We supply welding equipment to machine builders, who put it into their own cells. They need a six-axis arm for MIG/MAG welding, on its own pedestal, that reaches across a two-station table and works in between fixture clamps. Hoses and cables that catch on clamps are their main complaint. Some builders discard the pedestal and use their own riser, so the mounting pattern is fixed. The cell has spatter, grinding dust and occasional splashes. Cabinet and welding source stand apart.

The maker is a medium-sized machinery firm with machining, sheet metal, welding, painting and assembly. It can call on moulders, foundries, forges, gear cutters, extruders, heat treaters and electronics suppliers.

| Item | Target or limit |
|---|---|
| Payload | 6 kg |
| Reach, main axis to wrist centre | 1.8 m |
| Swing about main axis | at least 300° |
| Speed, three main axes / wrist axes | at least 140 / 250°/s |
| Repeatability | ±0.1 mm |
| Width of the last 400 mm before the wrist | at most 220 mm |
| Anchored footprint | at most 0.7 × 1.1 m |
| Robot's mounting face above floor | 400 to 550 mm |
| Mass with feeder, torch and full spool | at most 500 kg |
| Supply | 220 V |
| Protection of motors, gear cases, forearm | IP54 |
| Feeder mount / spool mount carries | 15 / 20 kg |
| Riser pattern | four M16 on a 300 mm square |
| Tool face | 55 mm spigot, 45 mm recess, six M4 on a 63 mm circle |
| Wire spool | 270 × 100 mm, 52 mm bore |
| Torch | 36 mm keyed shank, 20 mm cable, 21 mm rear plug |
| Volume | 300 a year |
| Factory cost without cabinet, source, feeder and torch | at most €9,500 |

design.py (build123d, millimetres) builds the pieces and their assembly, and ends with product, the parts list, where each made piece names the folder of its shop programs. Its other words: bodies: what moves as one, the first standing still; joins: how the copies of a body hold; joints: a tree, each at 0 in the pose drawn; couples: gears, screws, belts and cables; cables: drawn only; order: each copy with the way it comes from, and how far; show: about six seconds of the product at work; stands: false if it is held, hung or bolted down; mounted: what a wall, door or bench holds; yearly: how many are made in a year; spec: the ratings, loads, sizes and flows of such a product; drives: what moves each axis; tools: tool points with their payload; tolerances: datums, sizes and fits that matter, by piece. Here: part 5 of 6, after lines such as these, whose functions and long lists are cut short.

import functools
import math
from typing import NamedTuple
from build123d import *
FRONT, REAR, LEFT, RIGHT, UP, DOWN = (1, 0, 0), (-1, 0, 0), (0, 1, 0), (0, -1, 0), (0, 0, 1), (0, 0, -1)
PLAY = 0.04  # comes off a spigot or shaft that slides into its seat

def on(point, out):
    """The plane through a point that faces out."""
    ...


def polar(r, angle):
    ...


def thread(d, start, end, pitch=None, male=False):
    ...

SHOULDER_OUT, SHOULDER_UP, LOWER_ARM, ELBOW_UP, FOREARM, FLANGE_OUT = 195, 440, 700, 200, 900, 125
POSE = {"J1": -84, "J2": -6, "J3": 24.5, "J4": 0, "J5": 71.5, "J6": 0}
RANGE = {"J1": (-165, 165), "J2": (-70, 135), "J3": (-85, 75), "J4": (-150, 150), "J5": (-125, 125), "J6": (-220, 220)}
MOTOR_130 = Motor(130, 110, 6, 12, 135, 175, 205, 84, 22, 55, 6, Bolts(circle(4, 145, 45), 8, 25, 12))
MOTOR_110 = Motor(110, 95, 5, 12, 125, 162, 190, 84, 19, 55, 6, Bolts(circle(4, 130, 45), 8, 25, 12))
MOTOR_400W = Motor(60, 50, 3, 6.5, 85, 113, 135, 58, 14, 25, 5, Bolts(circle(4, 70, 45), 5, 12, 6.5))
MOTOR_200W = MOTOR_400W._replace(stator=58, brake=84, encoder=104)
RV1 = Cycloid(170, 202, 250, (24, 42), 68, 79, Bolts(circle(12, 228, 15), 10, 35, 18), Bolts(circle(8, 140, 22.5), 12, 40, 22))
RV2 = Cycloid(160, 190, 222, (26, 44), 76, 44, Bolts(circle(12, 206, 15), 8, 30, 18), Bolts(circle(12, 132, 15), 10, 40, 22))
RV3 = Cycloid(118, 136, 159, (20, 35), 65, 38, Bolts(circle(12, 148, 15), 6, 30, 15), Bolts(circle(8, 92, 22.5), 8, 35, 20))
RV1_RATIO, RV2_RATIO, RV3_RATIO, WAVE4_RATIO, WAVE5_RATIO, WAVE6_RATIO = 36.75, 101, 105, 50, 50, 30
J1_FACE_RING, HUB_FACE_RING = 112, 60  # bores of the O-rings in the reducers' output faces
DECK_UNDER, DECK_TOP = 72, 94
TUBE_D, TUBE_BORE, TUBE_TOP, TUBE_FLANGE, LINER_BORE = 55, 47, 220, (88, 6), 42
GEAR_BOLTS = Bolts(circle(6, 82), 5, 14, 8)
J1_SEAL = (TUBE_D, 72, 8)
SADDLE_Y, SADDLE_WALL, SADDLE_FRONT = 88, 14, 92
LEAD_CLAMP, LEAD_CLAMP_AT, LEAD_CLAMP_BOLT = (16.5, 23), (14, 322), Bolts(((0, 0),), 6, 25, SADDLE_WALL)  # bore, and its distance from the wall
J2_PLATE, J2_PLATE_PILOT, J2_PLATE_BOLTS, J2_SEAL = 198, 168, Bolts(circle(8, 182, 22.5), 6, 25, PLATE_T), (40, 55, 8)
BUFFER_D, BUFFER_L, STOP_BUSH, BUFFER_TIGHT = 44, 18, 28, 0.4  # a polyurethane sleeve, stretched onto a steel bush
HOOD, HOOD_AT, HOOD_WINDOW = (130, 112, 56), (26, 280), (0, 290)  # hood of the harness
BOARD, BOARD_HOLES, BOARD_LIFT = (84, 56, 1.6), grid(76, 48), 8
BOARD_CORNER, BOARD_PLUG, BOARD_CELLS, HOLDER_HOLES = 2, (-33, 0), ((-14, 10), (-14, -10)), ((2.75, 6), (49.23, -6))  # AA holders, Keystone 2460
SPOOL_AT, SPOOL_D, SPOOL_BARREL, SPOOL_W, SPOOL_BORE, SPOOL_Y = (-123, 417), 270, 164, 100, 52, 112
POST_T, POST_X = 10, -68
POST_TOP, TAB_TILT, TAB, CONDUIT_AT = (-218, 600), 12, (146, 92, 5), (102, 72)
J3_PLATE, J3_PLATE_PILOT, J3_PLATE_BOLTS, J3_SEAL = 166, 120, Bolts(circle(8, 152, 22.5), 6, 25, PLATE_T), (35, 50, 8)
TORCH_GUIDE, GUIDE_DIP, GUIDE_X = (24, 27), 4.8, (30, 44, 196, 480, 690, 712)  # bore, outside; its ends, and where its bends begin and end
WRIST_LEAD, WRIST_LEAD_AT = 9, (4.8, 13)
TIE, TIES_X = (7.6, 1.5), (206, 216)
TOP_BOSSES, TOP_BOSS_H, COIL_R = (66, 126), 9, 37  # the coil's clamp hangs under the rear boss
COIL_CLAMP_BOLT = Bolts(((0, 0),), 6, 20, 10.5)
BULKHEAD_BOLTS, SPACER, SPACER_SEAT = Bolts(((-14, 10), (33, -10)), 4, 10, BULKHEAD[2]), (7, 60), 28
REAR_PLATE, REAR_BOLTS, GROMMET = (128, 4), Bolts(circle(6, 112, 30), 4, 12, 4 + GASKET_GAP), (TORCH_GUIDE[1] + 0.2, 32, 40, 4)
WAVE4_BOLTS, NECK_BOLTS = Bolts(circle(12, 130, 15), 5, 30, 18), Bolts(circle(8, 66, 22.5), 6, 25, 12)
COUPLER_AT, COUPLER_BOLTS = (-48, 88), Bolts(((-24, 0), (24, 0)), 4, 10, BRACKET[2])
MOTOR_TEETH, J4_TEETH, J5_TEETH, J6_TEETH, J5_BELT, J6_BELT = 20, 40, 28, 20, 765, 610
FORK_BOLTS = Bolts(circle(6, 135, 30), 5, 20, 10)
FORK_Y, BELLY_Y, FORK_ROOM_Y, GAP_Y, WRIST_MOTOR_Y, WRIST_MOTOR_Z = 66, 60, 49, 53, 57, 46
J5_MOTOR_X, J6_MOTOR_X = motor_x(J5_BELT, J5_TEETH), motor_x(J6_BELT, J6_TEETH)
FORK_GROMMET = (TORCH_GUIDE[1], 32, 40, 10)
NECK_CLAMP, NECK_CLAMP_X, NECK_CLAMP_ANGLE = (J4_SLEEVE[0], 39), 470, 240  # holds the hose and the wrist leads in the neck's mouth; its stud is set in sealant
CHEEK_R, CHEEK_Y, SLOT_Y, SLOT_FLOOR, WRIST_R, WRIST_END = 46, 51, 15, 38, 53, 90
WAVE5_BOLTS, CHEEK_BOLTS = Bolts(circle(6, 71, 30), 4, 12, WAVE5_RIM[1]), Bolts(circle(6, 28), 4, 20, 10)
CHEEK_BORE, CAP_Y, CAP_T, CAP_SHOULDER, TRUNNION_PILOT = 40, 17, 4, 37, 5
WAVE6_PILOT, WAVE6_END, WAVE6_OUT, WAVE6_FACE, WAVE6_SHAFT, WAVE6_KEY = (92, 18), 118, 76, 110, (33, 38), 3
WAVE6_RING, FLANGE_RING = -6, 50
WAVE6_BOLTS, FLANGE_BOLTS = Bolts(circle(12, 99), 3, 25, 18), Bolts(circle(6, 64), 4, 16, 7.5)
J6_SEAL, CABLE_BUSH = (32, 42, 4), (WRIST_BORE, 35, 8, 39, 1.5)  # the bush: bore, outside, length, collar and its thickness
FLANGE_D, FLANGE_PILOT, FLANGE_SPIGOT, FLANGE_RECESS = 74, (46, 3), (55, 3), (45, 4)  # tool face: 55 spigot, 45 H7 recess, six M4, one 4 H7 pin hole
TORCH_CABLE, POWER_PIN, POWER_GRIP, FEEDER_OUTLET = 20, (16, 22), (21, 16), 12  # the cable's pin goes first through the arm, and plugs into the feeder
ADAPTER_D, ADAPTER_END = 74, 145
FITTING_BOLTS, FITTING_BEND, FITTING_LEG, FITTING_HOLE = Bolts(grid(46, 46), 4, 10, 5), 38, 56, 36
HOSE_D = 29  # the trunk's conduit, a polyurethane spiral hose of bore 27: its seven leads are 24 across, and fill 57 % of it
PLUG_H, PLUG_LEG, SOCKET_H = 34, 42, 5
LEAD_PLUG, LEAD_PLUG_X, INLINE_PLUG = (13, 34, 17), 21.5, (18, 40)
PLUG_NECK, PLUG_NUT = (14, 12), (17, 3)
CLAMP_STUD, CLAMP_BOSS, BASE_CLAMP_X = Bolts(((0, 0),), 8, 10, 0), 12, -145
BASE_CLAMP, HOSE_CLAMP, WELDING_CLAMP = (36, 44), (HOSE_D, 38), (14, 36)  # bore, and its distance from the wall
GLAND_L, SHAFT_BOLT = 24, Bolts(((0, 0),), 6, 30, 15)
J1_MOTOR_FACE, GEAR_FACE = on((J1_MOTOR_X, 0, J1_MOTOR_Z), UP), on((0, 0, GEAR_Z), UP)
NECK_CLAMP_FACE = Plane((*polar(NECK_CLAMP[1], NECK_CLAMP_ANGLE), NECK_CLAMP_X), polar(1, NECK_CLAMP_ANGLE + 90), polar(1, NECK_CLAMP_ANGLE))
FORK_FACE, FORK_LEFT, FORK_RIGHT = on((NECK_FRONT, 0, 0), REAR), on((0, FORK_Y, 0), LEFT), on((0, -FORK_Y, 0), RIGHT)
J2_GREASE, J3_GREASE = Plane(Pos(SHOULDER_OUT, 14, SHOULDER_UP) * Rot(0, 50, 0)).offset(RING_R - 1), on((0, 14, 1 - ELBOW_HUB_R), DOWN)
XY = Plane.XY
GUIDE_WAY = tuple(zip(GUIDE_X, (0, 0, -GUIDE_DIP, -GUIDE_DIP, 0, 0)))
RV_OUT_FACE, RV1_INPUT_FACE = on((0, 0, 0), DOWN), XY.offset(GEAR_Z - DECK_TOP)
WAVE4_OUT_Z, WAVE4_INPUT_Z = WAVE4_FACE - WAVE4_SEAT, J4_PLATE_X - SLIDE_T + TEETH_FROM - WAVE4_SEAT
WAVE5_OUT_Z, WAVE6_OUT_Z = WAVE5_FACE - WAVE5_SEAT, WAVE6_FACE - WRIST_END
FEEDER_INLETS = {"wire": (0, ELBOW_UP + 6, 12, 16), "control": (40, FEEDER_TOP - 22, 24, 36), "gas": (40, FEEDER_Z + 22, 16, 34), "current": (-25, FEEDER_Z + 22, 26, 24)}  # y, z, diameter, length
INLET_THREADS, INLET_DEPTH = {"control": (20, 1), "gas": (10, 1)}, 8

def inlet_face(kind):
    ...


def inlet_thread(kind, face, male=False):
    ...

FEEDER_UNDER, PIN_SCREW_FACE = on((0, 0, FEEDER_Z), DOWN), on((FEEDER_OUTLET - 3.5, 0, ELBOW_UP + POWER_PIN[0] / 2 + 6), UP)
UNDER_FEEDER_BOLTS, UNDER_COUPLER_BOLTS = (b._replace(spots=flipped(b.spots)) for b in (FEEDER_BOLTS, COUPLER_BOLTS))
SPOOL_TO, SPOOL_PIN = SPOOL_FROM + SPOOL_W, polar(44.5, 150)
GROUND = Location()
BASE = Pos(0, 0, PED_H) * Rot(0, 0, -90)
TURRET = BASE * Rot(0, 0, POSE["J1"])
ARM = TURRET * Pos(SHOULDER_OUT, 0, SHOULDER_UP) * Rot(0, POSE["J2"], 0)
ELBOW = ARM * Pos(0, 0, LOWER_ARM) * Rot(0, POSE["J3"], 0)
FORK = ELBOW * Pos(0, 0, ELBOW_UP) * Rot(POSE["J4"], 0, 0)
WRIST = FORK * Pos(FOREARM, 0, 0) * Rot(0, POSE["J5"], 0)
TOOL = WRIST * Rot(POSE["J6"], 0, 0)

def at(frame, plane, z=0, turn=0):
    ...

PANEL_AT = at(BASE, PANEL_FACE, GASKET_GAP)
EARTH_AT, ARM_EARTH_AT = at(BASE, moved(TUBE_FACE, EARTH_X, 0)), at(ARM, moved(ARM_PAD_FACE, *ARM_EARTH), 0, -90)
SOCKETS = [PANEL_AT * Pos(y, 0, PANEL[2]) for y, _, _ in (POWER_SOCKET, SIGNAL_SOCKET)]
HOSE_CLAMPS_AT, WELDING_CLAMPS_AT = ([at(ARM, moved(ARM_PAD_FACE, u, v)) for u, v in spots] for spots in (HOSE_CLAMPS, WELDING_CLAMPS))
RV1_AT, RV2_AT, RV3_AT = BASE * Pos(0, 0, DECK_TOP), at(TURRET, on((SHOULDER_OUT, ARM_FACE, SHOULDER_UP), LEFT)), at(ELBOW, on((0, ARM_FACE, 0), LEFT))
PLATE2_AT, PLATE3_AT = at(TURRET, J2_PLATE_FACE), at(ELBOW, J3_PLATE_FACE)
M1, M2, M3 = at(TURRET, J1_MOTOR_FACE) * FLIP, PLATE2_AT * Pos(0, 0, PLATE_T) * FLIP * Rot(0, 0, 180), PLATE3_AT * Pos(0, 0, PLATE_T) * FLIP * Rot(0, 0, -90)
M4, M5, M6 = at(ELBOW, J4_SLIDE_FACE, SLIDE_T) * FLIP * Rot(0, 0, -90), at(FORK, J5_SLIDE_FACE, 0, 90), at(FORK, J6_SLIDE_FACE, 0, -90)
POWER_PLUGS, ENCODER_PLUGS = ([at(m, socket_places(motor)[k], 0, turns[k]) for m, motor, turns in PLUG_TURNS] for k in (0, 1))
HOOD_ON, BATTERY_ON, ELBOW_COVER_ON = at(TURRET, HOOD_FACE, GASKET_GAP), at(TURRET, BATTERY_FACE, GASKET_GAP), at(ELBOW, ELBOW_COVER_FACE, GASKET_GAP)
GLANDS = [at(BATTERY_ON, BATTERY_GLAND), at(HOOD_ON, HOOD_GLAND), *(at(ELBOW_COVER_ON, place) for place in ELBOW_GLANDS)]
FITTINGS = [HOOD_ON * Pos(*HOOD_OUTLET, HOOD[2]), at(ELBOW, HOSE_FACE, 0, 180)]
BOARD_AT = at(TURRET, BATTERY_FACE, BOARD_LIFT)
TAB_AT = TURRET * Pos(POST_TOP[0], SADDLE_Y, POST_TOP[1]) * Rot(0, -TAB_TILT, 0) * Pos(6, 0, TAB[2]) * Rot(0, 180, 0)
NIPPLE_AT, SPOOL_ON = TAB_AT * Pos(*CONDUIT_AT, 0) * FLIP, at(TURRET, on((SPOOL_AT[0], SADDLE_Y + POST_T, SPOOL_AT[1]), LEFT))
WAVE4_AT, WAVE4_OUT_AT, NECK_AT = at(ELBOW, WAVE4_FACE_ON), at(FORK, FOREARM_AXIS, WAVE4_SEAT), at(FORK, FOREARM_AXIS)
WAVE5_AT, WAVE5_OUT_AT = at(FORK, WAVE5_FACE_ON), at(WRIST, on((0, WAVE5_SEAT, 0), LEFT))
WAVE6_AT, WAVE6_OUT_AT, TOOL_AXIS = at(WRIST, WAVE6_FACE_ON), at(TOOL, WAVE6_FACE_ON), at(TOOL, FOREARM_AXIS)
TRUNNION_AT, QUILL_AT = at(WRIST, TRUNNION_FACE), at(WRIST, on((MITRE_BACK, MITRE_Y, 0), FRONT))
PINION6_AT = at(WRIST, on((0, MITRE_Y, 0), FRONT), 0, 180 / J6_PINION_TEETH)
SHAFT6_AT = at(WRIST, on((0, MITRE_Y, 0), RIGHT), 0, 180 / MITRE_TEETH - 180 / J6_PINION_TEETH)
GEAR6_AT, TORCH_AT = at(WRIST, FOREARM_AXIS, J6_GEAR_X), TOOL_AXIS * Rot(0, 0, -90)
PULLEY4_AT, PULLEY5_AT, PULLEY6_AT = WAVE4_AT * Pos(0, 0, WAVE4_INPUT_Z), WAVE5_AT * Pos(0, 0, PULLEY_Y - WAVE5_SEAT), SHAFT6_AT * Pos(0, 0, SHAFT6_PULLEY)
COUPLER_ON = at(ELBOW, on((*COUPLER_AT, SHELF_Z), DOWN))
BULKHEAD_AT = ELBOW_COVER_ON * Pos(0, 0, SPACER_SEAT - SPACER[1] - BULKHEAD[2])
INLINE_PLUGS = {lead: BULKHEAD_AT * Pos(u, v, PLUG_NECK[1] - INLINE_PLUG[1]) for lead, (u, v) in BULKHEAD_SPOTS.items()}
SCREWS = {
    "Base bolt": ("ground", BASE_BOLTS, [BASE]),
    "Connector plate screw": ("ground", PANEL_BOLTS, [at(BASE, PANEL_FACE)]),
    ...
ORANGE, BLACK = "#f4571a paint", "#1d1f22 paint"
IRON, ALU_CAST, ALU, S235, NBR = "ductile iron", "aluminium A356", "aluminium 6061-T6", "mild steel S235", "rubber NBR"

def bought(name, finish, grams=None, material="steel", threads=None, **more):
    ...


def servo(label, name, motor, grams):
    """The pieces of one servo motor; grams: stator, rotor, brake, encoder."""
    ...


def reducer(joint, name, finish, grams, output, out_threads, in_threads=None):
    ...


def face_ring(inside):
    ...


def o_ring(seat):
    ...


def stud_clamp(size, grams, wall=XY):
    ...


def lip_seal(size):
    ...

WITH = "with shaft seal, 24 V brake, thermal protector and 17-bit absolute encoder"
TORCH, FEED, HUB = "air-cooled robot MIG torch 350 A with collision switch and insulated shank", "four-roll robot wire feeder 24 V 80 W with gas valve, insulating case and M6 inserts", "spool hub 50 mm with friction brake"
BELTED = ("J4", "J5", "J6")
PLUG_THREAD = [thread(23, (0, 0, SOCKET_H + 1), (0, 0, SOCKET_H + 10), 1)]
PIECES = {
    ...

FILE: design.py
    "Lead clamp": bought("rubber-lined cable clamp 15 to 19, with M6 boss", "zinc steel", 25, threads=LEAD_CLAMP_BOLT.threads(XY)),
    "Base clamp": stud_clamp(BASE_CLAMP, 70), "Harness clamp": stud_clamp(HOSE_CLAMP, 65), "Welding lead clamp": stud_clamp(WELDING_CLAMP, 50),
    "Neck clamp": stud_clamp(NECK_CLAMP, 70, -NECK_CLAMP_FACE), "Cable tie": bought(f"releasable cable tie {TIE[0]} x 200", "black plastic", 3, "PA6"),
    "Coil clamp": bought(f"rubber-lined twin cable clamp 2 x {WRIST_LEAD}, with M6 boss", "zinc steel", 25, threads=COIL_CLAMP_BOLT.threads(XY)),
    "Torch guide hose": bought("polyamide hose {} x {}, cut to {}".format(*TORCH_GUIDE, GUIDE_X[-1] - GUIDE_X[0]), "black plastic", 85, "PA12", flexible=True),
    "Inline plug": bought("keyed push-pull connector pair with M14 bulkhead socket, 630 V 20 A, with signal contacts", "nickel", 45, "zinc", [thread(PLUG_NECK[0], (0, 0, INLINE_PLUG[1] - PLUG_NECK[1]), (0, 0, INLINE_PLUG[1]), 1, True)]),
    "Plug nut": bought("connector lock nut M14 x 1", "nickel", material="brass", threads=[thread(PLUG_NECK[0], (0, 0, 0), (0, 0, PLUG_NUT[1]), 1)]),
    "Bulkhead spacer": bought(f"hexagon spacer M4 x {SPACER[1]}, male-female", "zinc steel", threads=[thread(4, (0, 0, 0), (0, 0, -6), male=True), thread(4, (0, 0, SPACER[1]), (0, 0, SPACER[1] - 8))]),
    "Gland": bought("cable gland M16 x 1.5", "black plastic", 8, "PA6", [thread(16, (0, 0, 0), (0, 0, -7), 1.5, True)]),
    "Conduit elbow": bought(f"split flanged conduit elbow 90 deg, bore {HOSE_D + 1}, with seal and clamp ring", "black plastic", 60, "PA6"),
    "Heavy socket": bought("heavy-duty connector, sealed bulkhead housing 16B with keyed modular insert, 500 V, 11 poles of 40 A, 16 of 10 A and earth", "grey paint", 260, "aluminium"),
    "Signal socket": bought("heavy-duty connector, sealed bulkhead housing 10B with keyed insert, 42 poles and earth, 250 V 10 A", "grey paint", 190, "aluminium"),
    "Power plug": bought("angled M23 servo power plug, keyed, 630 V 30 A", "#30343d paint", 110, "zinc", PLUG_THREAD),
    "Encoder plug": bought("angled M23 encoder plug, keyed, 12 poles", "nickel", 100, "zinc", PLUG_THREAD),
    "Grommet": bought("rubber grommet {0} x {1} x {3}".format(*GROMMET), "black rubber", material=NBR), "Fork grommet": bought("rubber grommet {0} x {1} x {3}".format(*FORK_GROMMET), "black rubber", material=NBR),
    "Sealing cap": bought(f"sealing end cap {CHEEK_BORE} x {CAP_T} NBR", "black rubber", material=NBR),
    "Buffer": bought(f"polyurethane sleeve {BUFFER_D} for a {STOP_BUSH} pin, 90 Shore A, {BUFFER_L} long", "#e8621f plastic", 20, "TPU"),
    "Guide tube O-ring": o_ring(TUBE_D), "J1 O-ring": o_ring(RV1.pilot), "J2 O-ring": o_ring(RV2.pilot), "J3 O-ring": o_ring(RV3.pilot), "J2 plate O-ring": o_ring(J2_PLATE_PILOT), "J3 plate O-ring": o_ring(J3_PLATE_PILOT),
    "J1 face O-ring": face_ring(J1_FACE_RING), "J1 motor O-ring": face_ring(MOTOR_130.pilot), "Hub O-ring": face_ring(HUB_FACE_RING), "Trunnion O-ring": o_ring(CHEEK_BORE), "J6 O-ring": o_ring(WAVE6_PILOT[0]),
    "J1 lip seal": lip_seal(J1_SEAL), "J2 lip seal": lip_seal(J2_SEAL), "J3 lip seal": lip_seal(J3_SEAL), "J6 lip seal": lip_seal(J6_SEAL), "Flange O-ring": face_ring(FLANGE_RING),
    **servo("Motor 2 kW", f"AC servo motor 130 frame, 220 V 2 kW, 9.55 N m, 3000 rpm at most, {WITH}", MOTOR_130, (5600, 2300, 1500, 400)),
    **servo("Motor 1.2 kW", f"AC servo motor 110 frame, 220 V 1.2 kW, 4 N m, 4500 rpm at most, {WITH}", MOTOR_110, (3500, 1400, 1000, 350)),
    **servo("Motor 400 W", f"AC servo motor 60 frame, 220 V 400 W, 1.27 N m, 6000 rpm at most, {WITH}", MOTOR_400W, (850, 350, 400, 90)),
    **servo("Motor 200 W", f"AC servo motor 60 frame, 220 V 200 W, 0.64 N m, 6000 rpm at most, {WITH}", MOTOR_200W, (560, 230, 380, 90)),
    **reducer("J1", f"hollow cycloidal reducer RV-100C, {RV1_RATIO}:1", "steel", (8200, 9700, 1600), "carrier", RV1.output_bolts.threads(RV_OUT_FACE), GEAR_BOLTS.threads(RV1_INPUT_FACE)),
    **reducer("J2", f"cycloidal reducer RV-80E, {RV2_RATIO}:1, with input gear and its sealing washer", ORANGE, (5000, 8100, 450), "output", RV2.output_bolts.threads(RV_OUT_FACE)),
    **reducer("J3", f"cycloidal reducer RV-42N, {RV3_RATIO}:1, with input gear and its sealing washer", ORANGE, (2200, 4100, 380), "output", RV3.output_bolts.threads(RV_OUT_FACE)),
    **reducer("J4", f"hollow strain wave reducer size 32, {WAVE4_RATIO}:1, sealed, with crossed roller bearing", ORANGE, (1900, 1450, 790), "output", NECK_BOLTS.threads(XY.offset(WAVE4_OUT_Z))),
    **reducer("J5", f"strain wave reducer size 17, {WAVE5_RATIO}:1, sealed, with input shaft and crossed roller bearing", "steel", (440, 220, 120), "output", CHEEK_BOLTS.threads(on((0, 0, WAVE5_OUT_Z), DOWN))),
    **reducer("J6", f"hollow strain wave reducer size 25 with large bore, {WAVE6_RATIO}:1, sealed, with crossed roller bearing", "blackened steel", (950, 480, 230), "output", FLANGE_BOLTS.threads(XY.offset(WAVE6_OUT_Z))),
    **{f"{joint} belt": bought(f"toothed belt HTD {length}-5M-9", "black rubber", material="rubber CR") for joint, length in (("J4", 360), ("J5", J5_BELT), ("J6", J6_BELT))},
    "Mitre gear": bought("mitre gear with hardened teeth, module 1, 20 teeth, bore 8, with pin hole", "steel"),
    "Feeder body": bought(FEED, "#1e2024 plastic", 5000, "PA6-GF30", UNDER_FEEDER_BOLTS.threads(FEEDER_UNDER) + [inlet_thread(kind, inlet_face(kind)) for kind in INLET_THREADS] + [thread(4, PIN_SCREW_FACE.origin, PIN_SCREW_FACE.offset(-6).origin)]),
    "Feeder lid": bought(FEED, "#d8484f paint", 700),
    "Feeder socket": bought("keyed round connector M20, 7 poles, mated", "#5b6b68 paint", 50, "zinc", [inlet_thread("control", XY, True)]),
    "Feeder gas inlet": bought("hose nipple M10 x 1", "brass", 40, "brass", [inlet_thread("gas", XY, True)]),
    "Feeder coupler": bought("keyed round coupler, 7 poles, with mounting foot", "#4d4d60 paint", 150, "zinc", COUPLER_BOLTS.threads(on((0, 0, 0), DOWN))),
    "Spool spindle": bought(HUB, "zinc steel", 450, threads=[thread(12, (0, 0, 0), (0, 0, -POST_T - 14), male=True)]),
    "Spool hub": bought(HUB, "black plastic", 260, "PA6", [thread(48, (0, 0, SPOOL_TO), (0, 0, SPOOL_TO + 12), 3, True)]),
    "Hub nut": bought("spool hub nut M48 x 3", "black plastic", 20, "PA6", [thread(48, (0, 0, 0), (0, 0, 11), 3)]),
    "Spool": bought("spool D270 with 15 kg of 1.2 mm welding wire", "#2c2f36 plastic", 750, "PS"), "Welding wire": bought("spool D270 with 15 kg of 1.2 mm welding wire", "#d9a9a0 copper", 15000),
    "Conduit nipple": bought("insulating wire conduit bulkhead fitting M12", "black plastic", 15, "PA6-GF30", threads=[thread(12, (0, 0, 0), (0, 0, -TAB[2] - 16), male=True)]),
    "Torch connector": bought(TORCH, "black plastic", 250, "PA6-GF30"), "Torch union": bought(TORCH, "brass", 70, "brass"), "Torch body": bought(TORCH, "aluminium", 420, "aluminium"),
    "Torch collar": bought(TORCH, "black plastic", 90, "PA6-GF30"), "Torch nut": bought(TORCH, "#cdbb98 brass", 90, "brass"), "Torch neck": bought(TORCH, "black plastic", 190, "copper"),
    "Torch nozzle": bought(TORCH, "copper", 45, "copper"), "Contact tip": bought(TORCH, "copper", 25, "copper"), "Torch power pin": bought("power pin of the 350 A torch cable, with insulated grip", "black plastic", 70, "brass"),
}
COUNTS = {"Foot plate": 2, "End wall": 2, "Gusset": 4, "Top bar": 2, "Top plate bolt": 8, "Anchor": 8, "Anchor nut": 8, "Anchor washer": 8, "Base dowel": 2, "Harness clamp": 2, "Welding lead clamp": 2, "Board pillar": 4, "Insulator": 4,
          "Inline plug": len(INLINE_PLUGS), "Plug nut": len(INLINE_PLUGS), "Bulkhead spacer": len(BULKHEAD_BOLTS.spots), "Cable tie": len(TIES_X),
          **{name: len(bolts.spots) * len(faces) for name, (_, bolts, faces) in SCREWS.items()}, **{f"{joint} plate washer": len(SCREWS[f"{joint} plate screw"][1].spots) for joint in BELTED}}


def each(*names):
    """Every copy of these pieces; a name that ends in a number is one copy."""
    return [copy for name in names for copy in ([name] if name not in PIECES else [f"{name}-{k + 1}" for k in range(COUNTS.get(name, 1))])]


def motor_case(label, k=1):
    return [f"{label} {part}-{k}" for part in ("stator", "brake", "encoder", "plug") if f"{label} {part}" in PIECES]


def spot(frame, *point):
    return [round(v, 3) for v in (frame * Pos(*point)).position]


def way(frame, direction=UP):
    return [round(v, 6) for v in (frame * Pos(*direction)).position - frame.position]


FEEDER_PARTS = ("Feeder body", "Feeder lid")
TORCH_PARTS = ("Torch connector", "Torch union", "Torch body", "Torch collar", "Torch nut", "Torch neck", "Torch nozzle", "Contact tip")
BODIES = {
    "ground": each("Foot plate"),
    "turret": each("Turret", "J1 reducer case", "J1 O-ring", "J1 motor O-ring", "J1 lip seal", *motor_case("Motor 2 kW"), *motor_case("Motor 2 kW", 2), "J2 reducer case", "J2 O-ring", "J2 motor plate", "J2 plate O-ring", "J2 lip seal",
                   "Buffer-1", "Buffer-2", "Stop bush-1", "Stop bush-2", "Lead clamp", "Harness hood", "Hood gasket", "Battery box", "Battery box gasket", "Board pillar", "Battery board", "Gland-1", "Gland-2", "Conduit elbow-1", "Power plug-1", "Power plug-2",
                   "Encoder plug-1", "Encoder plug-2", "Grease plug-1", "Grease plug-2", "Grease plug-3", "Spool post", "Conduit tab", "Conduit nipple", "Nut-1", "Nut-2", "Spool spindle"),
    "J1 centre gear": each("Centre gear", "J1 reducer input"),
    "J1 rotor": each("Motor 2 kW rotor-1", "J1 pinion", "Shaft washer"),
    "spool": each("Spool hub", "Hub nut", "Spool", "Welding wire"),
    "lower arm": each("Lower arm", "J2 reducer output", "J3 reducer output", "Hub O-ring-1", "Hub O-ring-2", "Grease plug-4", "Grease plug-5", "Harness clamp", "Welding lead clamp", "Earth lug-2"),
    "J2 rotor": each("Motor 2 kW rotor-2", "J2 reducer input"),
    "elbow": each("Elbow housing", "J3 reducer case", "J3 O-ring", "J3 motor plate", "J3 plate O-ring", "J3 lip seal", *motor_case("Motor 1.2 kW"), "Power plug-3", "Encoder plug-3", "Buffer-3", "Buffer-4", "Stop bush-3", "Stop bush-4", "Grease plug-6",
                  "Elbow cover", "Elbow cover gasket", "Gland-3", "Gland-4", "Gland-5", "Gland-6", "Conduit elbow-2", "Rear plate", "Rear gasket", "Grommet", "J4 motor plate", *motor_case("Motor 400 W"), "J4 belt", "J4 reducer case",
                  "J4 belt cover", "J4 cover gasket", "Inline plug", "Plug nut", "Bulkhead", "Bulkhead spacer", "Coil clamp", "Torch power pin", "Set screw M4-6",
                  "Feeder bracket", "Feeder strut", "Insulator", *FEEDER_PARTS, "Feeder socket", "Feeder gas inlet", "Feeder coupler"),
    "J3 rotor": each("Motor 1.2 kW rotor", "J3 reducer input"),
    "J4 input": each("J4 reducer input", "J4 pulley", "Set screw M4-4"),
    "J4 rotor": each("Motor 400 W rotor", "Motor pulley-1", "Set screw M4-1"),
    "forearm": each("Fork", "Fork grommet", "Neck", "J4 reducer output", "J4 sleeve", "Wrist motor plate-1", "Wrist motor plate-2", *motor_case("Motor 200 W"), *motor_case("Motor 200 W", 2), "J5 belt", "J6 belt",
                    "Belt cover gasket-1", "Belt cover gasket-2", "Left belt cover", "Right belt cover", "J5 reducer case", "J5 bearing outer ring", "Fork dowel", "Zero hole plug", "Torch guide hose", "Cable tie", "Neck clamp"),
    "J5 input": each("J5 reducer input", "Wrist pulley-1", "Set screw M3x6-1"),
    "J5 rotor": each("Motor 200 W rotor-1", "Motor pulley-2", "Set screw M4-2"),
    "wrist": each("Wrist housing", "J5 reducer output", "Sealing cap", "J5 bearing inner ring", "Trunnion", "Trunnion O-ring", "Quill", "Set screw M4-5", "Grease plug-7", "Grease plug-8", "Grease plug-10", "Cable bush", "J6 O-ring",
                  *(f"Bearing {size} outer ring-{k}" for size in (608, 688) for k in (1, 2)), "J6 lip seal", "J6 reducer case"),
    "J6 rotor": each("Motor 200 W rotor-2", "Motor pulley-3", "Set screw M4-3"),
    "J6 shaft": each("J6 input shaft", "J6 pulley", "Key", "Set screw M3x6-2", "Mitre gear-1", "Mitre pin-1", "Bearing 608 inner ring-1", "Bearing 608 inner ring-2"),
    "J6 pinion": each("J6 pinion", "Mitre gear-2", "Mitre pin-2", "Bearing 688 inner ring-1", "Bearing 688 inner ring-2"),
    "J6 input": each("J6 reducer input", "J6 gear", "Set screw M3x4"),
    "flange": each("Tool flange", "J6 reducer output", "Flange O-ring", "J6 sleeve", *(f"Dowel-{k + 1}" for k in range(6)), "Torch adapter", "Torch post", "Torch clamp", *TORCH_PARTS),
}
for screw, (owner, _, _) in SCREWS.items():
    BODIES[owner] += each(screw)
BODIES["elbow"] += each("J4 plate washer")
BODIES["forearm"] += each("J5 plate washer", "J6 plate washer")


def hinge(name, parent, child, frame, axis=UP, **more):
    span = {"range": [end - POSE[name] for end in RANGE[name]]} if name in RANGE else {}
    return {"name": name, "type": "hinge", "on": parent, "moves": child, "at": spot(frame, 0, 0, 0), "axis": way(frame, axis), **span, **more}


def couple(follows, drive, between, **how):
    return {"follows": follows, "drive": drive, "between": each(*between), **how}


def drive(joint, label, k, rated, peak, speed, **more):
    return {"joint": joint, "by": [f"{label} stator-{k}", f"{label} rotor-{k}"], "rated": rated, "peak": peak, "speed": speed, "brake": True, **more}


def joined(how, first, *others):
    return [[a, b, how] for a in each(first) for b in each(*others)]


def put(names, frame=GROUND, direction=UP, travel=60, **more):
    return {"put": each(*([names] if isinstance(names, str) else names)), "from": way(frame, direction), "travel": travel, **more}


def first(*names):
    return {"put": each(*names)}


def screwed(*names, clear=15):
    return [put(name, SCREWS[name][2][0], UP, SCREWS[name][1].length + clear) for name in names]


def round_corner(name, frame, *moves):
    return {"put": each(name), "path": [way(frame, move) for move in moves]}


def group(name, *steps):
    return {"group": name, "steps": list(steps)}


def laid_in(name):
    # a belt or hose is bent by hand
    return {"put": each(name), "in_place": "threaded"}


def whole_motor(label, k=1):
    return first(*motor_case(label, k), f"{label} rotor-{k}")


def belt_motor(name, label, k, n, place, plate_copy):
    """A small motor with its plate and pulley, built on the bench."""
    return group(f"{name} motor", whole_motor(label, k), put(f"Motor pulley-{n}", place), put(f"Set screw M4-{n}", place, LEFT, 20), put(plate_copy, place), *screwed(f"{name} motor screw", clear=140))


def pressed_on(size, k, place, direction):
    """A sleeve presses the bearing on by its inner ring, while the shaft's far end stands on the anvil."""
    return put([f"Bearing {size} inner ring-{k}", f"Bearing {size} outer ring-{k}"], place, direction)


ORDER = [
    first("Foot plate"), put("End wall"), put("Gusset"), put("Top bar"), put("Top plate"), put("Top plate bolt"), put("Base dowel"), put("Anchor"), put("Anchor washer"), put("Anchor nut"),
    group("J1", first("Turret"), put("J1 lip seal", TURRET, DOWN, 120),
          group("J1 reducer", first("J1 reducer case", "J1 reducer carrier", "J1 reducer input"), put("J1 O-ring"), put("J1 face O-ring", direction=DOWN), put("Centre gear"), *screwed("Centre gear screw")),
          put("@J1 reducer", TURRET, DOWN, 130), *screwed("J1 case screw"),
          group("base", first("Base"), put("Stop bush-5"), put("Buffer-5"), *screwed("J1 buffer screw"), put("Grease plug-9", BASE, DOWN), put("Base clamp", BASE, DOWN, 100),
                put("Connector gasket", PANEL_AT), put("Connector plate", PANEL_AT), *screwed("Connector plate screw"), put(["Heavy socket", "Signal socket"], PANEL_AT), *screwed("Socket screw", "Signal socket screw")),
          put("@base", BASE, DOWN, 100), *screwed("J1 carrier screw"),
          group("guide tube", first("Guide tube"), put("Guide tube O-ring", travel=140)), put("@guide tube", BASE, DOWN, 240), *screwed("Guide tube screw"), round_corner("Tube liner", TURRET, (0, 0, 170), (-280, 0, 0)),
          put("Earth lug", EARTH_AT), *screwed("Earth screw")),
    put("@J1", travel=150), *screwed("Base bolt"), put(["Grease plug-1", "Grease plug-2"], travel=30),
    group("J1 motor", whole_motor("Motor 2 kW"), put("J1 motor O-ring", M1), put("J1 pinion", M1), put("Shaft washer", M1), *screwed("J1 pinion screw")),
    put("@J1 motor", travel=220), *screwed("J1 motor screw"),
    group("J2 reducer", first("J2 reducer case", "J2 reducer output"), put("J2 O-ring", RV2_AT), put("Hub O-ring-1", RV2_AT, DOWN)), put("@J2 reducer", TURRET, RIGHT, 120), *screwed("J2 case screw"),
    group("J2 plate", first("J2 motor plate"), put("J2 plate O-ring", PLATE2_AT, DOWN), put("J2 lip seal", PLATE2_AT)), put("@J2 plate", TURRET, LEFT, 100), *screwed("J2 plate screw"),
    group("J2 motor", whole_motor("Motor 2 kW", 2), put("J2 reducer input", M2), *screwed("J2 input screw")), put("@J2 motor", TURRET, LEFT, 150), *screwed("J2 motor screw"),
    put("Grease plug-3", at(TURRET, J2_GREASE), travel=30), put(["Stop bush-1", "Stop bush-2"], TURRET, RIGHT), put(["Buffer-1", "Buffer-2"], TURRET, RIGHT), *screwed("J2 buffer screw"),
    put("Lead clamp"), *screwed("Lead clamp screw"), put("Hood gasket", HOOD_ON), put("Harness hood", HOOD_ON), *screwed("Hood screw"), put("Conduit elbow-1", HOOD_ON), *screwed("Hood elbow screw"), put("Gland-2", GLANDS[1], travel=20),
    put("Board pillar", BOARD_AT), put("Battery board", BOARD_AT), *screwed("Board screw"), put("Battery box gasket", BOARD_AT), put("Battery box", BOARD_AT), *screwed("Battery box screw"), put("Gland-1", GLANDS[0], travel=20),
    put("Lower arm", TURRET, RIGHT, 100), *screwed("J2 output screw"), put(["Grease plug-4", "Grease plug-5"], TURRET, RIGHT),
    put("Earth lug-2", ARM, RIGHT, 90), *screwed("Arm earth screw"), put(["Harness clamp", "Welding lead clamp"], ARM, RIGHT, 100),
    group("elbow", first("Elbow housing"), group("J3 reducer", first("J3 reducer case", "J3 reducer output"), put("J3 O-ring", RV3_AT), put("Hub O-ring-2", RV3_AT, DOWN)), put("@J3 reducer", ELBOW, RIGHT, 100), *screwed("J3 case screw"),
          put(["Stop bush-3", "Stop bush-4"], ELBOW, RIGHT), put(["Buffer-3", "Buffer-4"], ELBOW, RIGHT), *screwed("J3 buffer screw"), put("Grease plug-6", ELBOW, DOWN, 30), put("Conduit elbow-2", FITTINGS[1]), *screwed("Inlet elbow screw")),
    put("@elbow", ELBOW, LEFT, 120), *screwed("J3 output screw"),
    group("J3 plate", first("J3 motor plate"), put("J3 plate O-ring", PLATE3_AT, DOWN), put("J3 lip seal", PLATE3_AT)), put("@J3 plate", ELBOW, LEFT, 100), *screwed("J3 plate screw"),
    group("J3 motor", whole_motor("Motor 1.2 kW"), put("J3 reducer input", M3), *screwed("J3 input screw")), put("@J3 motor", ELBOW, LEFT, 150), *screwed("J3 motor screw"),
    # the J4 belt goes in by its window, and is held open through it while each pulley comes in with its open end first
    laid_in("J4 belt"), group("J4 reducer", first("J4 reducer case", "J4 reducer output", "J4 reducer input"), put("J4 pulley", WAVE4_AT, DOWN), put("Set screw M4-4", PULLEY4_AT, LEFT, 20)),
    put("@J4 reducer", WAVE4_AT, travel=110), *screwed("J4 case screw"), put("J4 sleeve", WAVE4_AT, travel=110),
    belt_motor("J4", "Motor 400 W", 1, 1, M4, "J4 motor plate"), put("@J4 motor", ELBOW, REAR, 60), put("J4 plate washer", ELBOW, REAR, 20), *screwed("J4 plate screw", "J4 jack screw"),
    put("J4 cover gasket", ELBOW, FRONT, 20), put("J4 belt cover", ELBOW, FRONT, 20), *screwed("J4 cover screw"),
    group("neck", first("Neck"), put("Fork dowel", NECK_AT)), put("@neck", NECK_AT), *screwed("J4 output screw"),
    round_corner("Neck clamp", NECK_AT, (*polar(-CLAMP_STUD.length, NECK_CLAMP_ANGLE), 0), (0, 0, 40)), round_corner("Coil clamp", ELBOW, (0, 0, -30), (-60, 0, 0)), *screwed("Coil clamp screw"),
    # hose and wrist leads are fed through the sleeve, tied together while the hose still stands out behind the elbow, pushed home, and shut in the neck's clamp
    laid_in("Torch guide hose"), {"put": each("Cable tie"), "in_place": "tied"},
    group("fork", first("Fork"), put("Fork grommet", NECK_AT, travel=30)), put("@fork", NECK_AT, travel=250),
    *(round_corner(f"Fork screw-{k + 1}", at(FORK, FORK_FACE), (0, 0, 24), (u, v, 0)) for k, (u, v) in enumerate(FORK_BOLTS.spots)),
    put("Wrist housing", WRIST, FRONT, 150),
    group("J5 reducer", first("J5 reducer case", "J5 reducer output", "J5 reducer input"), put("Wrist pulley-1", WAVE5_AT), put("Set screw M3x6-1", PULLEY5_AT, LEFT, 20)),
    put("@J5 reducer", WAVE5_AT), *screwed("J5 case screw"), put("J5 output screw", WRIST, RIGHT, 120), put("Sealing cap", WRIST, RIGHT, 80),
    group("quill", first("J6 pinion"), pressed_on(688, 2, QUILL_AT, DOWN), put("Quill", QUILL_AT, DOWN), pressed_on(688, 1, QUILL_AT, DOWN), put("Mitre gear-2", QUILL_AT, DOWN), put("Mitre pin-2", PINION6_AT, LEFT, 20)),
    put("@quill", QUILL_AT, travel=110), put("Set screw M4-5", TRUNNION_AT, travel=30), put("Grease plug-7", WRIST, travel=20), put("Grease plug-8", WRIST, DOWN, 20), put("Grease plug-10", WRIST, REAR, 20),
    put(["J5 bearing inner ring", "J5 bearing outer ring"], TRUNNION_AT),
    group("trunnion", first("J6 input shaft"), put("Mitre gear-1", TRUNNION_AT, DOWN), put("Mitre pin-1", SHAFT6_AT, LEFT, 20),
          pressed_on(608, 1, TRUNNION_AT, UP), put("Trunnion", TRUNNION_AT), pressed_on(608, 2, TRUNNION_AT, UP), put("Trunnion O-ring", TRUNNION_AT, DOWN),
          put("Key", SHAFT6_AT, FRONT, 20), put("J6 pulley", TRUNNION_AT), put("Set screw M3x6-2", PULLEY6_AT, LEFT, 20)),
    put("@trunnion", TRUNNION_AT), *screwed("Trunnion screw"),
    put("Cable bush", WAVE6_AT, travel=80), put("J6 lip seal", WAVE6_AT, travel=80),
    group("J6 reducer", first("J6 reducer case", "J6 reducer output", "J6 reducer input"), put("J6 O-ring", WAVE6_AT, DOWN), put("J6 gear", WAVE6_AT, DOWN), put("Set screw M3x4", GEAR6_AT, LEFT, 20)),
    put("@J6 reducer", WAVE6_AT, travel=80), *screwed("J6 case screw"), put("Flange O-ring", TOOL_AXIS),
    group("tool flange", first("Tool flange"), put(["J6 sleeve", "Dowel-1"], TOOL_AXIS, DOWN), put("Dowel-2", TOOL_AXIS)), put("@tool flange", TOOL_AXIS, travel=100), *screwed("Flange screw"),
    belt_motor("J5", "Motor 200 W", 1, 2, M5, "Wrist motor plate-1"), put("@J5 motor", M5, travel=140), put("J5 plate washer", M5, travel=20), *screwed("J5 plate screw"), laid_in("J5 belt"),
    belt_motor("J6", "Motor 200 W", 2, 3, M6, "Wrist motor plate-2"), put("@J6 motor", M6, travel=140), put("J6 plate washer", M6, travel=20), *screwed("J6 plate screw"), laid_in("J6 belt"),
    put("Belt cover gasket-1", FORK, LEFT), put("Left belt cover", FORK, LEFT), *screwed("Left cover screw"),
    put("Zero hole plug", FORK, RIGHT, 30), put("Belt cover gasket-2", FORK, RIGHT), put("Right belt cover", FORK, RIGHT), *screwed("Right cover screw"),
    group("bulkhead", first("Bulkhead"), put("Inline plug", BULKHEAD_AT, DOWN), put("Plug nut", BULKHEAD_AT)),
    group("elbow cover", first("Elbow cover"), *(put(f"Gland-{k + 1}", GLANDS[k], travel=20) for k in range(2, 6)), put("Bulkhead spacer", BULKHEAD_AT, DOWN), put("@bulkhead", BULKHEAD_AT, DOWN), *screwed("Bulkhead screw")),
    # the trunk's plugs are drawn out of the window on their service loops and pushed onto the bulkhead before the cover goes on
    put("Elbow cover gasket", ELBOW_COVER_ON), put("@elbow cover", ELBOW_COVER_ON, travel=90), *screwed("Elbow cover screw"),
    group("rear plate", first("Rear plate"), put("Grommet", ELBOW, REAR, 20)), put("Rear gasket", ELBOW, REAR), put("@rear plate", ELBOW, REAR), *screwed("Rear plate screw"),
    round_corner("Power plug-1", TURRET, (15, 0, 0), (0, 0, 400)), *(put(f"Power plug-{k + 1}", POWER_PLUGS[k], travel=20) for k in (1, 2)),
    *(put(f"Encoder plug-{k + 1}", place, travel=20) for k, place in enumerate(ENCODER_PLUGS)),
    group("feeder bracket", first("Feeder bracket"), put("Feeder strut", ELBOW, DOWN), put("Feeder coupler", ELBOW, DOWN), *screwed("Coupler screw")),
    put("@feeder bracket", ELBOW, travel=30), *screwed("Bracket screw", "Strut screw"), put("Insulator", ELBOW), put(FEEDER_PARTS, ELBOW, travel=100), *screwed("Feeder screw"),
    put(["Feeder socket", "Feeder gas inlet"], ELBOW, REAR, 20),
    round_corner("Torch power pin", ELBOW, (10, 0, 0), *((b[0] - a[0], 0, b[1] - a[1]) for a, b in zip(GUIDE_WAY, GUIDE_WAY[1:])), (80, 0, 0), (0, 0, 150)), put("Set screw M4-6", ELBOW, travel=20),
    group("spool post", first("Spool post"), put("Conduit tab", TAB_AT, DOWN), put("Conduit nipple", NIPPLE_AT), put("Nut-2", NIPPLE_AT, DOWN, 30), put(["Spool spindle", "Spool hub"], SPOOL_ON), put("Nut-1", SPOOL_ON, DOWN, 30)),
    put("@spool post", SPOOL_ON), *screwed("Spool post screw"), put(["Spool", "Welding wire"], SPOOL_ON, travel=140), put("Hub nut", SPOOL_ON),
    group("torch mount", first("Torch post"), put(["Dowel-3", "Dowel-4"], TOOL_AXIS, DOWN), put(["Dowel-5", "Dowel-6"], TOOL_AXIS), put("Torch adapter", TOOL_AXIS, DOWN), *screwed("Post screw")),
    put("@torch mount", TOOL_AXIS), *screwed("Adapter screw"), put("Torch clamp", TOOL_AXIS), *screwed("Clamp fixing screw"), put(TORCH_PARTS, TOOL_AXIS, travel=120), *screwed("Clamp screw"),
]


# ================================================================ cables
LINKS = {"ground": BASE, "turret": TURRET, "lower arm": ARM, "elbow": ELBOW, "forearm": FORK, "wrist": WRIST, "flange": TOOL}


def port(body, place, z=0, sense=1, axis=UP):
    """A point on a fitting's axis, and the way along it."""
    return [(body, Vector(spot(place, *Vector(axis) * z)), Vector(way(place, axis)) * sense)]


def via(body, *points, frame=None):
    """Points (x, y, z) that a link holds, or (x, y, z, direction) where it also guides the cable."""
    frame = frame or LINKS[body]
    return [(body, Vector(spot(frame, *p[:3])), Vector(way(frame, p[3])).normalized() if p[3:] else None) for p in points]


def faired(route):
    """Where no direction is given, the cable follows the arc through its neighbours."""
    out = []
    for k, (body, point, heading) in enumerate(route):
        before, after = point - route[max(k - 1, 0)][1], route[min(k + 1, len(route) - 1)][1] - point
        out.append((body, point, heading or (before * after.dot(after) + after * before.dot(before) if 0 < k < len(route) - 1 else before + after).normalized()))
    return out


def strand(route, u, v, twist=0):
    """One cable of a bundle, which keeps its place (u, v) beside the bundle's middle; the bundle twists evenly on its way."""
    out, side, last = [], Vector(way(TURRET, (u, v, 0))), route[0][2]
    for k, (body, point, heading) in enumerate(faired(route)):
        side -= (last + heading) * (side.dot(heading) / (1 + last.dot(heading)))
        out.append((body, point + side.rotate(Axis((0, 0, 0), heading), twist * k / (len(route) - 1)), heading))
        last = heading
    return out


def backward(route):
    return [(body, point, -heading) for body, point, heading in route[::-1]]


def jog(before, after):
    """Two runs, joined by two arcs."""
    (body, a, leaving), (_, b, coming) = before[-1], after[0]
    ahead, span = (b - a).dot(leaving + coming), (b - a).dot(b - a)
    leg = span / (ahead + math.sqrt(ahead ** 2 + 2 * span * (1 - leaving.dot(coming))))
    a, b = a + leaving * leg, b - coming * leg
    return before + [(body, (a + b) / 2, (b - a).normalized())] + after


def cable(d, route, finish="black rubber"):
    return {"d": d, "finish": finish, "through": [[body, [round(v, 2) for v in point], [round(v, 4) for v in heading]] for body, point, heading in faired(route)]}


def in_clamp(body, place, size, sense=1):
    return [port(body, place * Pos(0, 0, size[1]), z, sense, LEFT)[0] for z in (-8, 8)][::sense]


def through_clamp(u, v):
    return via("turret", (LEAD_CLAMP_AT[0] + u, SADDLE_Y - SADDLE_WALL - LEAD_CLAMP[1] + v, LEAD_CLAMP_AT[1], UP))

def into_plug(body, place):
    return port(body, place * Pos(0, 0, PLUG_H), PLUG_LEG, -1, FRONT)


def through_gland(body, k, sense=1):
    return [port(body, GLANDS[k], z, sense)[0] for z in (-7, GLAND_L)][::sense]


def through_fitting(body, k, sense):
    t = FITTING_BOLTS.grip
    leg = FITTINGS[k] * Pos(0, 0, t + FITTING_BEND)
    return (port(body, FITTINGS[k], -8, sense) + port(body, FITTINGS[k], t, sense) + port(body, leg, FITTING_BEND, sense, FRONT) + port(body, leg, FITTING_LEG, sense, FRONT))[::sense]


def from_feeder(kind):
    return port("elbow", at(ELBOW, inlet_face(kind)), FEEDER_INLETS[kind][3])


COUPLER_AXIS = COUPLER_ON * Pos(0, 0, 19)
# each lead's place in the guide tube, and its socket (0 power, 1 signal) and pole; the last seven make the trunk
TRUNK_Y = -6
LEADS = {"J1": ((-3.5, 11.5), (0, -30, 7)), "J2": ((6, 10.5), (0, -30, -7)), "J1 encoder": ((-11.5, 7), (1, 0, 7)), "J2 encoder": ((13, 4.5), (1, -20, -7)), "battery": ((-15, 0), (1, 20, 7)),
         "J6": ((6, TRUNK_Y + 4.5), (0, -6, -7)), "J5": ((6, TRUNK_Y - 4.5), (0, 18, -7)), "J4": ((-6, TRUNK_Y - 4.5), (0, 18, 7)), "J3": ((-6, TRUNK_Y + 4.5), (0, -6, 7)),
         "J3 encoder": ((0, TRUNK_Y + 9), (1, -20, 7)), "feeder": ((0, TRUNK_Y - 9), (1, 0, -7)), "earth": ((0, TRUNK_Y), (0, 32, 0))}
BRANCH_POLES = {"J4": (1, 20, -7), "J5": (1, -10, -7), "J6": (1, -10, 7)}
BASE_LOOP = (via("turret", (0, 0, TUBE_TOP + 8, DOWN))
             + via("ground", (0, 0, 68, DOWN), (45, 0, 23, FRONT), (95, 50, 23, LEFT), (30, 112, 23, REAR), (-52, 56, 26, (-1, -1.8, 0.1)), (BASE_CLAMP_X + 8, 0, DECK_UNDER + 4 - BASE_CLAMP[1], REAR)))
HOOD_ELBOW, INLET_ELBOW = through_fitting("turret", 0, 1), through_fitting("elbow", 1, -1)
LOW_LOOP = HOOD_ELBOW[-1:] + via("turret", (200, -188, 298, (1, 0, 0.15))) + via("lower arm", (66, -188, -120, (1, 0, 0.9)), (98, -186, -52, UP), (50, -165, 34, (-1, 0.52, 0.5))) + in_clamp("lower arm", HOSE_CLAMPS_AT[0], HOSE_CLAMP)
TOP_LOOP = in_clamp("lower arm", HOSE_CLAMPS_AT[1], HOSE_CLAMP) + via("lower arm", (-22, -138, 715, UP), (40, -128, 804, (1, 0.2, 0.36))) + INLET_ELBOW[:1]
TO_THE_ARM = via("turret", (0, TRUNK_Y, TUBE_TOP + 8, UP), (0, -68, HOOD_WINDOW[1], RIGHT)) + HOOD_ELBOW[:-1] + LOW_LOOP


def from_socket(socket, u, v):
    return port("ground", SOCKETS[socket] * Pos(u, v), -16, -1)


def up_the_tube(lead, pole=None):
    """From its pole through the base's clamp, round the loop under the deck and up the guide tube. It lies untwisted at J1 = 0, and has 0.75 m to twist in."""
    place, own = LEADS[lead]
    loop = backward(strand(BASE_LOOP, *place, POSE["J1"]))
    body, point, heading = loop[0]
    return jog(from_socket(*pole or own), [(body, point - heading * 16, heading)]) + (loop if pole is None else [])


def in_the_trunk(lead, route):
    u, v = LEADS[lead][0]
    return up_the_tube(lead)[:-1] + strand(route, u, v - TRUNK_Y)


def up_the_arm(lead):
    return in_the_trunk(lead, TO_THE_ARM + TOP_LOOP + INLET_ELBOW[1:])


def through_plug(lead):
    return port("elbow", INLINE_PLUGS[lead]) + port("elbow", INLINE_PLUGS[lead], INLINE_PLUG[1])


# Each of these loops in the elbow's web lets its plug come 70 out of the window
SERVICE_LOOPS = {
    "J3": ((137, -29, 148, (13, 15, 3)), (154, -16, 153, (15, 7, 5)), (201, -30, 124, (-2, -6, -15)), (177, -37, 100, (-20, 2, -4)), (153, -27, 105, (-12, 11, 10))),
    "J4": ((140, -29, 130, (12, 18, -1)), (147, -19, 127, (9, 12, -7)), (156, -10, 85, (-7, -6, -15)), (134, -25, 71, (-17, -8, 1)), (111, -30, 84, (-12, 3, 14))),
    "feeder": ((113, -37, 117, (-13, 13, -7)), (95, -29, 111, (-19, 4, -5)), (65, -20, 95, (-8, 9, -16)), (76, -8, 70, (17, 2, -7)), (107, -16, 72, (15, -8, 11)), (120, -23, 97, (3, 4, 19))),
    "J3 encoder": ((124, -18, 152, (13, 14, -4)), (161, -7, 139, (18, 1, -7)), (193, -2, 115, (7, 7, -15)), (164, 13, 70, (-11, -12, -10)), (161, -21, 81, (3, -2, 8))),
}
TAILS = {"J4": ((97, 52, 101, (0, 18, -8)), (98, 80, 105, (1, 16, 12))), "J3": ((144, 52, 119, (-2, 18, 8)), (140, 80, 115, (-3, 16, -12))),
         "feeder": ((114, 58, 116, (-11, 17, 0)), (102, 72, 115, (-15, 13, -2)), (90, 80, 112, (-18, 9, -4))), "J3 encoder": ((167, 65, 106, (5, 19, 2)),)}
TO_THE_COIL = {"J5": ((98, -30, 128, (-12, 15, 3)), (75, -7, 137, (-12, 14, 7)), (61, 26, 157, (-2, 15, 13)), (60, 48, 195, UP), (61, 34, 228, (0, -15, 12))),
               "J6": ((96, -28, 143, (-10, 17, 1)), (83, -8, 145, (-10, 17, 3)), (71, 27, 160, (-2, 15, 12)), (70, 48, 195, UP), (71, 34, 228, (0, -15, 12)))}
# These loops in the fork let each motor be plugged in outside its window
MOTOR_LOOPS = {"J5": ((507, -10, 14, (20, -1, -1)), (537, 6, 18, (11, 17, 6)), (545, 27, 48, (-1, 0, 19)), (538, -5, 77, (-5, -18, -2)), (533, -34, 48, (6, -5, -18))),
               "J6": ((508, -5, 22, (14, -13, 6)), (524, -19, 46, (5, 0, 18)), (530, 12, 74, (-2, 19, -1)), (530, 43, 41, (6, 2, -19)), (560, 37, 2, (18, -1, -8)), (595, 36, 5, (14, 0, 11)))}
COIL = (*((TOP_BOSSES[0] + turn // 10, COIL_R, turn) for turn in range(90, 540, 90)), (114, 38, 561), (128, 38, 624), (151, 33, 667), (173, 24, 697))  # x, radius, angle from the top


def out_of_the_cover(lead, gland):
    return up_the_arm(lead) + via("elbow", *SERVICE_LOOPS[lead]) + through_plug(lead) + via("elbow", *TAILS[lead]) + through_gland("elbow", gland)


def to_wrist_motor(lead, x, side):
    """Two turns round the torch's hose, between the elbow's clamp and the ties, take all of J4's twist; from there on the lead lies still in the forearm."""
    plug_y, plug_z = side * (MOTOR_200W.brake + LEAD_PLUG[2] / 2 - WRIST_MOTOR_Y), WRIST_MOTOR_Z - LEAD_PLUG_X
    aside, z = side * WRIST_LEAD_AT[0], WRIST_LEAD_AT[1]
    clamp = via("elbow", *((TOP_BOSSES[0], y, ELBOW_UP + COIL_R, RIGHT) for y in (8, -8)))
    turns = [via("elbow" if turn < 360 else "forearm", (along, *polar(r, 90 + turn)), frame=FORK)[0] for along, r, turn in COIL]
    along_hose = via("forearm", *((along, 0, z, FRONT) for along in (TIES_X[0], NECK_CLAMP_X + 8)))
    centre, axis = Vector(spot(FORK, 0, 0, 0)), Vector(way(FORK, FRONT))
    outward = lambda point: point - centre - axis * (point - centre).dot(axis)
    coil = [(body, point + outward(point).cross(heading).normalized() * aside, heading) for body, point, heading in faired(clamp + turns + along_hose)]
    return up_the_arm(lead) + via("elbow", *TO_THE_COIL[lead]) + coil + via("forearm", *MOTOR_LOOPS[lead], (x - LEAD_PLUG[1] / 2, plug_y, plug_z, FRONT))


# Supplies, all from the cabinet and the power source, which stand apart:
#   220 V three-phase from six fused drives, over the power socket: J1 and J2 10 A (30 A for a second) and J3 6 A (18 A) on nine 40 A poles, J4 2.8 A (8.4 A), J5 and J6 1.6 A (4.8 A) on nine 10 A poles.
#   Earth, from the socket to the base and the lower arm, and in each motor's lead to its frame, and so to turret, elbow and fork.
#   24 V, 4.5 A, for the six brakes: one output of each drive, six poles of the power socket and their common return, and two cores in each motor's power lead.
#   5 V, 1.2 A, for the six encoders, over the signal socket, with a serial pair for each; the six thermal protectors lie in one loop over two more poles.
#   J4 to J6 have one hybrid lead each: 4 x 0.75 mm2, the brake's pair, and the encoder's cores in their own screen, which branch to the signal socket behind the base's clamp.
#   3.6 V, 0.2 mA, from the battery board to the signal socket, where it is bridged to every encoder.
#   24 V, 4 A, over the signal socket, for the feeder's motor and gas valve; the torch's collision switch reports over the same control lead.
#   Welding current, 350 A at 60 % in 50 mm2, from the power source to the feeder's stud and on in the torch cable; the return goes straight to the fixture.
#   Shielding gas, 15 l/min, by the red hose to the feeder's valve and on in the torch cable to the nozzle; the bores of these bought parts are not drawn
# The stop buttons on cabinet and pendant open the cabinet's contactors, which cut all six drives and let the brakes fall.
# All leads are robot cable for 360 degrees of twist a metre.
CABLES = [
    # protective earth, from the power socket to the base and to the lower arm
    cable(4, from_socket(0, 32, -9) + via("ground", (-145, -32, 52, FRONT), (-100, -14, 30, (1, 0.55, 0))) + port("ground", EARTH_AT * Pos(-7.5, 0), 14, -1), "green and yellow plastic"),
    cable(4, in_the_trunk("earth", TO_THE_ARM) + via("lower arm", (19, -131, 154, FRONT), (35, -124, 134, (-0.3, 0.4, -1))) + port("lower arm", ARM_EARTH_AT * Pos(-7.5, 0), 14, -1), "green and yellow plastic"),
    # J1 and J2: power, encoder
    cable(9, up_the_tube("J1") + into_plug("turret", POWER_PLUGS[0])),
    cable(6, up_the_tube("J1 encoder") + through_clamp(-3.3, -3.8) + via("turret", (26, 26, 445, UP), (0, 13, 492)) + into_plug("turret", ENCODER_PLUGS[0])),
    cable(9, up_the_tube("J2") + through_clamp(0, 3.5) + via("turret", (26, 60, 400), (56, 82, 490), (80, 126, 526)) + into_plug("turret", POWER_PLUGS[1])),
    cable(6, up_the_tube("J2 encoder") + through_clamp(3.3, -3.8) + via("turret", (40, 50, 400), (68, 92, 500), (84, 170, 532), (110, 220, 518)) + into_plug("turret", ENCODER_PLUGS[1])),
    # J3: power, encoder; their tails, J4's and the feeder's are made up in the cover's glands on the bench
    cable(9, out_of_the_cover("J3", 4) + via("elbow", (122, 106, -10), (92, 146, -76)) + into_plug("elbow", POWER_PLUGS[2])),
    cable(6, out_of_the_cover("J3 encoder", 2)
          + via("elbow", (243, 86, 88, DOWN), (216, 86, 64, (-1, 0, -0.2)), (160, 84, 24), (128, 130, -34), (92, 208, -72)) + into_plug("elbow", ENCODER_PLUGS[2])),
    # J4, J5 and J6, and their encoders' branches
    cable(9, out_of_the_cover("J4", 5) + port("elbow", M4 * Pos(LEAD_PLUG_X, -12.5, -MOTOR_400W.brake - 8), LEAD_PLUG[0] / 2, -1, FRONT)),
    cable(9, to_wrist_motor("J5", J5_MOTOR_X, -1)),
    cable(9, to_wrist_motor("J6", J6_MOTOR_X, 1)),
    *(cable(5, up_the_tube(lead, pole)) for lead, pole in BRANCH_POLES.items()),
    # the feeder's control lead, to its coupler and on to the feeder
    cable(6, out_of_the_cover("feeder", 3) + port("elbow", COUPLER_AXIS, 36, -1, FRONT)),
    cable(8, from_feeder("control") + via("elbow", (-302, 44, 206, DOWN), (-300, 60, 135), (-274, 76, 77), (-221, 86, 56)) + port("elbow", COUPLER_AXIS, 104, -1, REAR)),
    # the encoders' battery
    cable(5, up_the_tube("battery") + via("turret", (-16, -40, 276, RIGHT), (-12, -96, 278, RIGHT)) + through_gland("turret", 1) + via("turret", (-165, -128, 262), (-232, -122, 196))
          + through_gland("turret", 0, -1) + port("turret", BOARD_AT * Pos(*BOARD_PLUG), BOARD[2] + 7, -1)),
    # closed conduit round the trunk, clamped on each side of J2 and J3
    cable(HOSE_D, LOW_LOOP + TOP_LOOP),
    # torch cable; it slides and twists in its hose, and its bow between the prongs is the slack for J5
    cable(TORCH_CABLE, via("elbow", (FEEDER_OUTLET + POWER_GRIP[1], 0, ELBOW_UP, FRONT)) + via("forearm", *((x, 0, z, FRONT) for x, z in GUIDE_WAY[1:]), (832, 0, 32, FRONT))
          + via("wrist", (SLOT_FLOOR + 2, 0, 0, FRONT)) + via("flange", (ADAPTER_END + 6, 0, 0, FRONT))),
    # the collision switch's lead, from the torch cable's end
    cable(5, via("flange", (180, -13, 3, (1, -1, 0)), (214, -28, 6), (246, -28, 11), (272, -16, 26), (310, 0, 42, FRONT), (330, 2, 24, DOWN))),
    # welding wire, and its conduit
    cable(1.2, via("turret", (SPOOL_AT[0] - SPOOL_D / 2 + 4, 160, SPOOL_AT[1] + 20, (-0.1, 0, 1))) + port("turret", NIPPLE_AT, -TAB[2] - 16), "copper"),
    cable(7, port("turret", NIPPLE_AT, 80) + via("turret", (-390, 152, 755), (-514, 145, 817), (-644, 135, 862))
          + via("turret", (-800, 125, 930), (-965, 110, 1010, REAR), (-1090, 95, 895, DOWN), (-975, 80, 785, FRONT), (-825, 68, 910))  # the coil is the slack for J2 and J3
          + via("turret", (-673, 55, 1093), (-574, 45, 1187), (-412, 25, 1333))
          + via("elbow", (-436, 10, 152), (-334, 2, 196)) + backward(from_feeder("wire"))),
    # gas hose; it hangs free, and its loop on the floor is the slack for J1
    cable(9, from_feeder("gas") + via("elbow", (-297, 40, 96, DOWN), (-286, 36, 30)) + via("turret", (-119, -30, 786), (-100, -120, 544), (-10, -235, 300), (150, -205, 190))
          + via("ground", (-276, 130, 532), (-312, 110, 400), (-312, 110, 150), (-325, 250, 4.5, LEFT), (-335, 700, 4.5, LEFT), (-470, 850, 4.5, REAR), (-605, 700, 4.5, RIGHT), (-595, 350, 4.5, RIGHT), frame=GROUND), "#c8323c rubber"),
    # the welding current's lead, clamped in the lower arm; its loop on the floor is the slack for J1
    cable(14, from_feeder("current") + via("elbow", (-304, -48, 82, (0.1, -0.5, -1)), (-225, -110, 36), (-115, -160, 30))
          + via("lower arm", (-52, -146, 690)) + in_clamp("lower arm", WELDING_CLAMPS_AT[1], WELDING_CLAMP, -1) + in_clamp("lower arm", WELDING_CLAMPS_AT[0], WELDING_CLAMP, -1)
          + via("lower arm", (-18, -138, 30), (20, -148, -70))
          + via("ground", (-292, 160, 640), (-325, 165, 400), (-340, 175, 130), (-370, 290, 7, LEFT), (-380, 690, 7, LEFT), (-470, 790, 7, REAR), (-560, 690, 7, RIGHT), (-550, 350, 7, RIGHT), frame=GROUND)),
]

ON_FLANGE_PILOT = ((FLANGE_PILOT[0] - PLAY) / 2, 0, -FLANGE_PILOT[1] / 2)

product = {
    "name": "Six-axis MIG/MAG welding robot, 6 kg, 1.8 m reach, on its pedestal",
    "yearly": 300,
    "pieces": PIECES,
    "bodies": BODIES,
    "joins": [
        # MAG fillet welds
        *joined("weld", "Foot plate-1", "End wall-1", "Gusset-1", "Gusset-2"), *joined("weld", "End wall-1", "Gusset-1", "Gusset-2", "Top bar-1"),
        *joined("weld", "Foot plate-2", "End wall-2", "Gusset-3", "Gusset-4"), *joined("weld", "End wall-2", "Gusset-3", "Gusset-4", "Top bar-2"),
        *joined("weld", "Spool post", "Conduit tab"), *joined("weld", "Feeder bracket", "Feeder strut"),
        *joined("press", "Turret", "J1 lip seal"), *joined("press", "J2 motor plate", "J2 lip seal"), *joined("press", "J3 motor plate", "J3 lip seal"), *joined("press", "Guide tube", "Tube liner"),
        *joined("press", "Wrist housing", "J6 lip seal", "Sealing cap"), *joined("press", "Fork", "J5 bearing outer ring"),
        *joined("press", "Top plate", "Base dowel"), *joined("press", "Tool flange", "J6 sleeve", "Dowel-1", "Dowel-2"), *joined("press", "Torch post", "Dowel-3", "Dowel-4", "Dowel-5", "Dowel-6"),
        *joined("press", "Neck", "Fork dowel"), *([f"Stop bush-{k}", f"Buffer-{k}", "press"] for k in range(1, 6)),
        # the spring pins are drawn as they sit in their holes
        *joined("press", "Mitre pin-1", "J6 input shaft", "Mitre gear-1"), *joined("press", "Mitre pin-2", "J6 pinion", "Mitre gear-2"),
        # these journals are ground to k5, a few thousandths over, and drawn at their nominal size
        *joined("press", "J6 input shaft", "Bearing 608 inner ring-1", "Bearing 608 inner ring-2"), *joined("press", "J6 pinion", "Bearing 688 inner ring-1", "Bearing 688 inner ring-2"),
        *joined("snap", "Grommet", "Rear plate"), *joined("snap", "Fork grommet", "Fork"), *joined("clamp", "Torch clamp", "Torch connector"),
        *joined("clamp", "Neck clamp", "Torch guide hose"), *joined("tie", "Cable tie", "Torch guide hose"),
    ],
    "joints": [
        hinge("J1", "ground", "turret", RV1_AT), hinge("J2", "turret", "lower arm", ARM, LEFT), hinge("J3", "lower arm", "elbow", ELBOW, LEFT),
        hinge("J4", "elbow", "forearm", WAVE4_AT), hinge("J5", "forearm", "wrist", WRIST, LEFT), hinge("J6", "wrist", "flange", WAVE6_AT),
        hinge("J1 centre gear", "turret", "J1 centre gear", at(TURRET, GEAR_FACE)), hinge("J1 rotor", "turret", "J1 rotor", M1, DOWN),
        hinge("J2 rotor", "turret", "J2 rotor", M2, DOWN), hinge("J3 rotor", "elbow", "J3 rotor", M3, DOWN),
        hinge("J4 input", "elbow", "J4 input", PULLEY4_AT), hinge("J4 rotor", "elbow", "J4 rotor", M4),
        hinge("J5 input", "forearm", "J5 input", WAVE5_AT), hinge("J5 rotor", "forearm", "J5 rotor", M5),
        hinge("J6 input", "wrist", "J6 input", GEAR6_AT), hinge("J6 pinion", "wrist", "J6 pinion", QUILL_AT), hinge("J6 shaft", "wrist", "J6 shaft", TRUNNION_AT), hinge("J6 rotor", "forearm", "J6 rotor", M6),
        hinge("spool", "turret", "spool", SPOOL_ON, holds_by=each("Spool spindle", "Spool hub")),
    ],
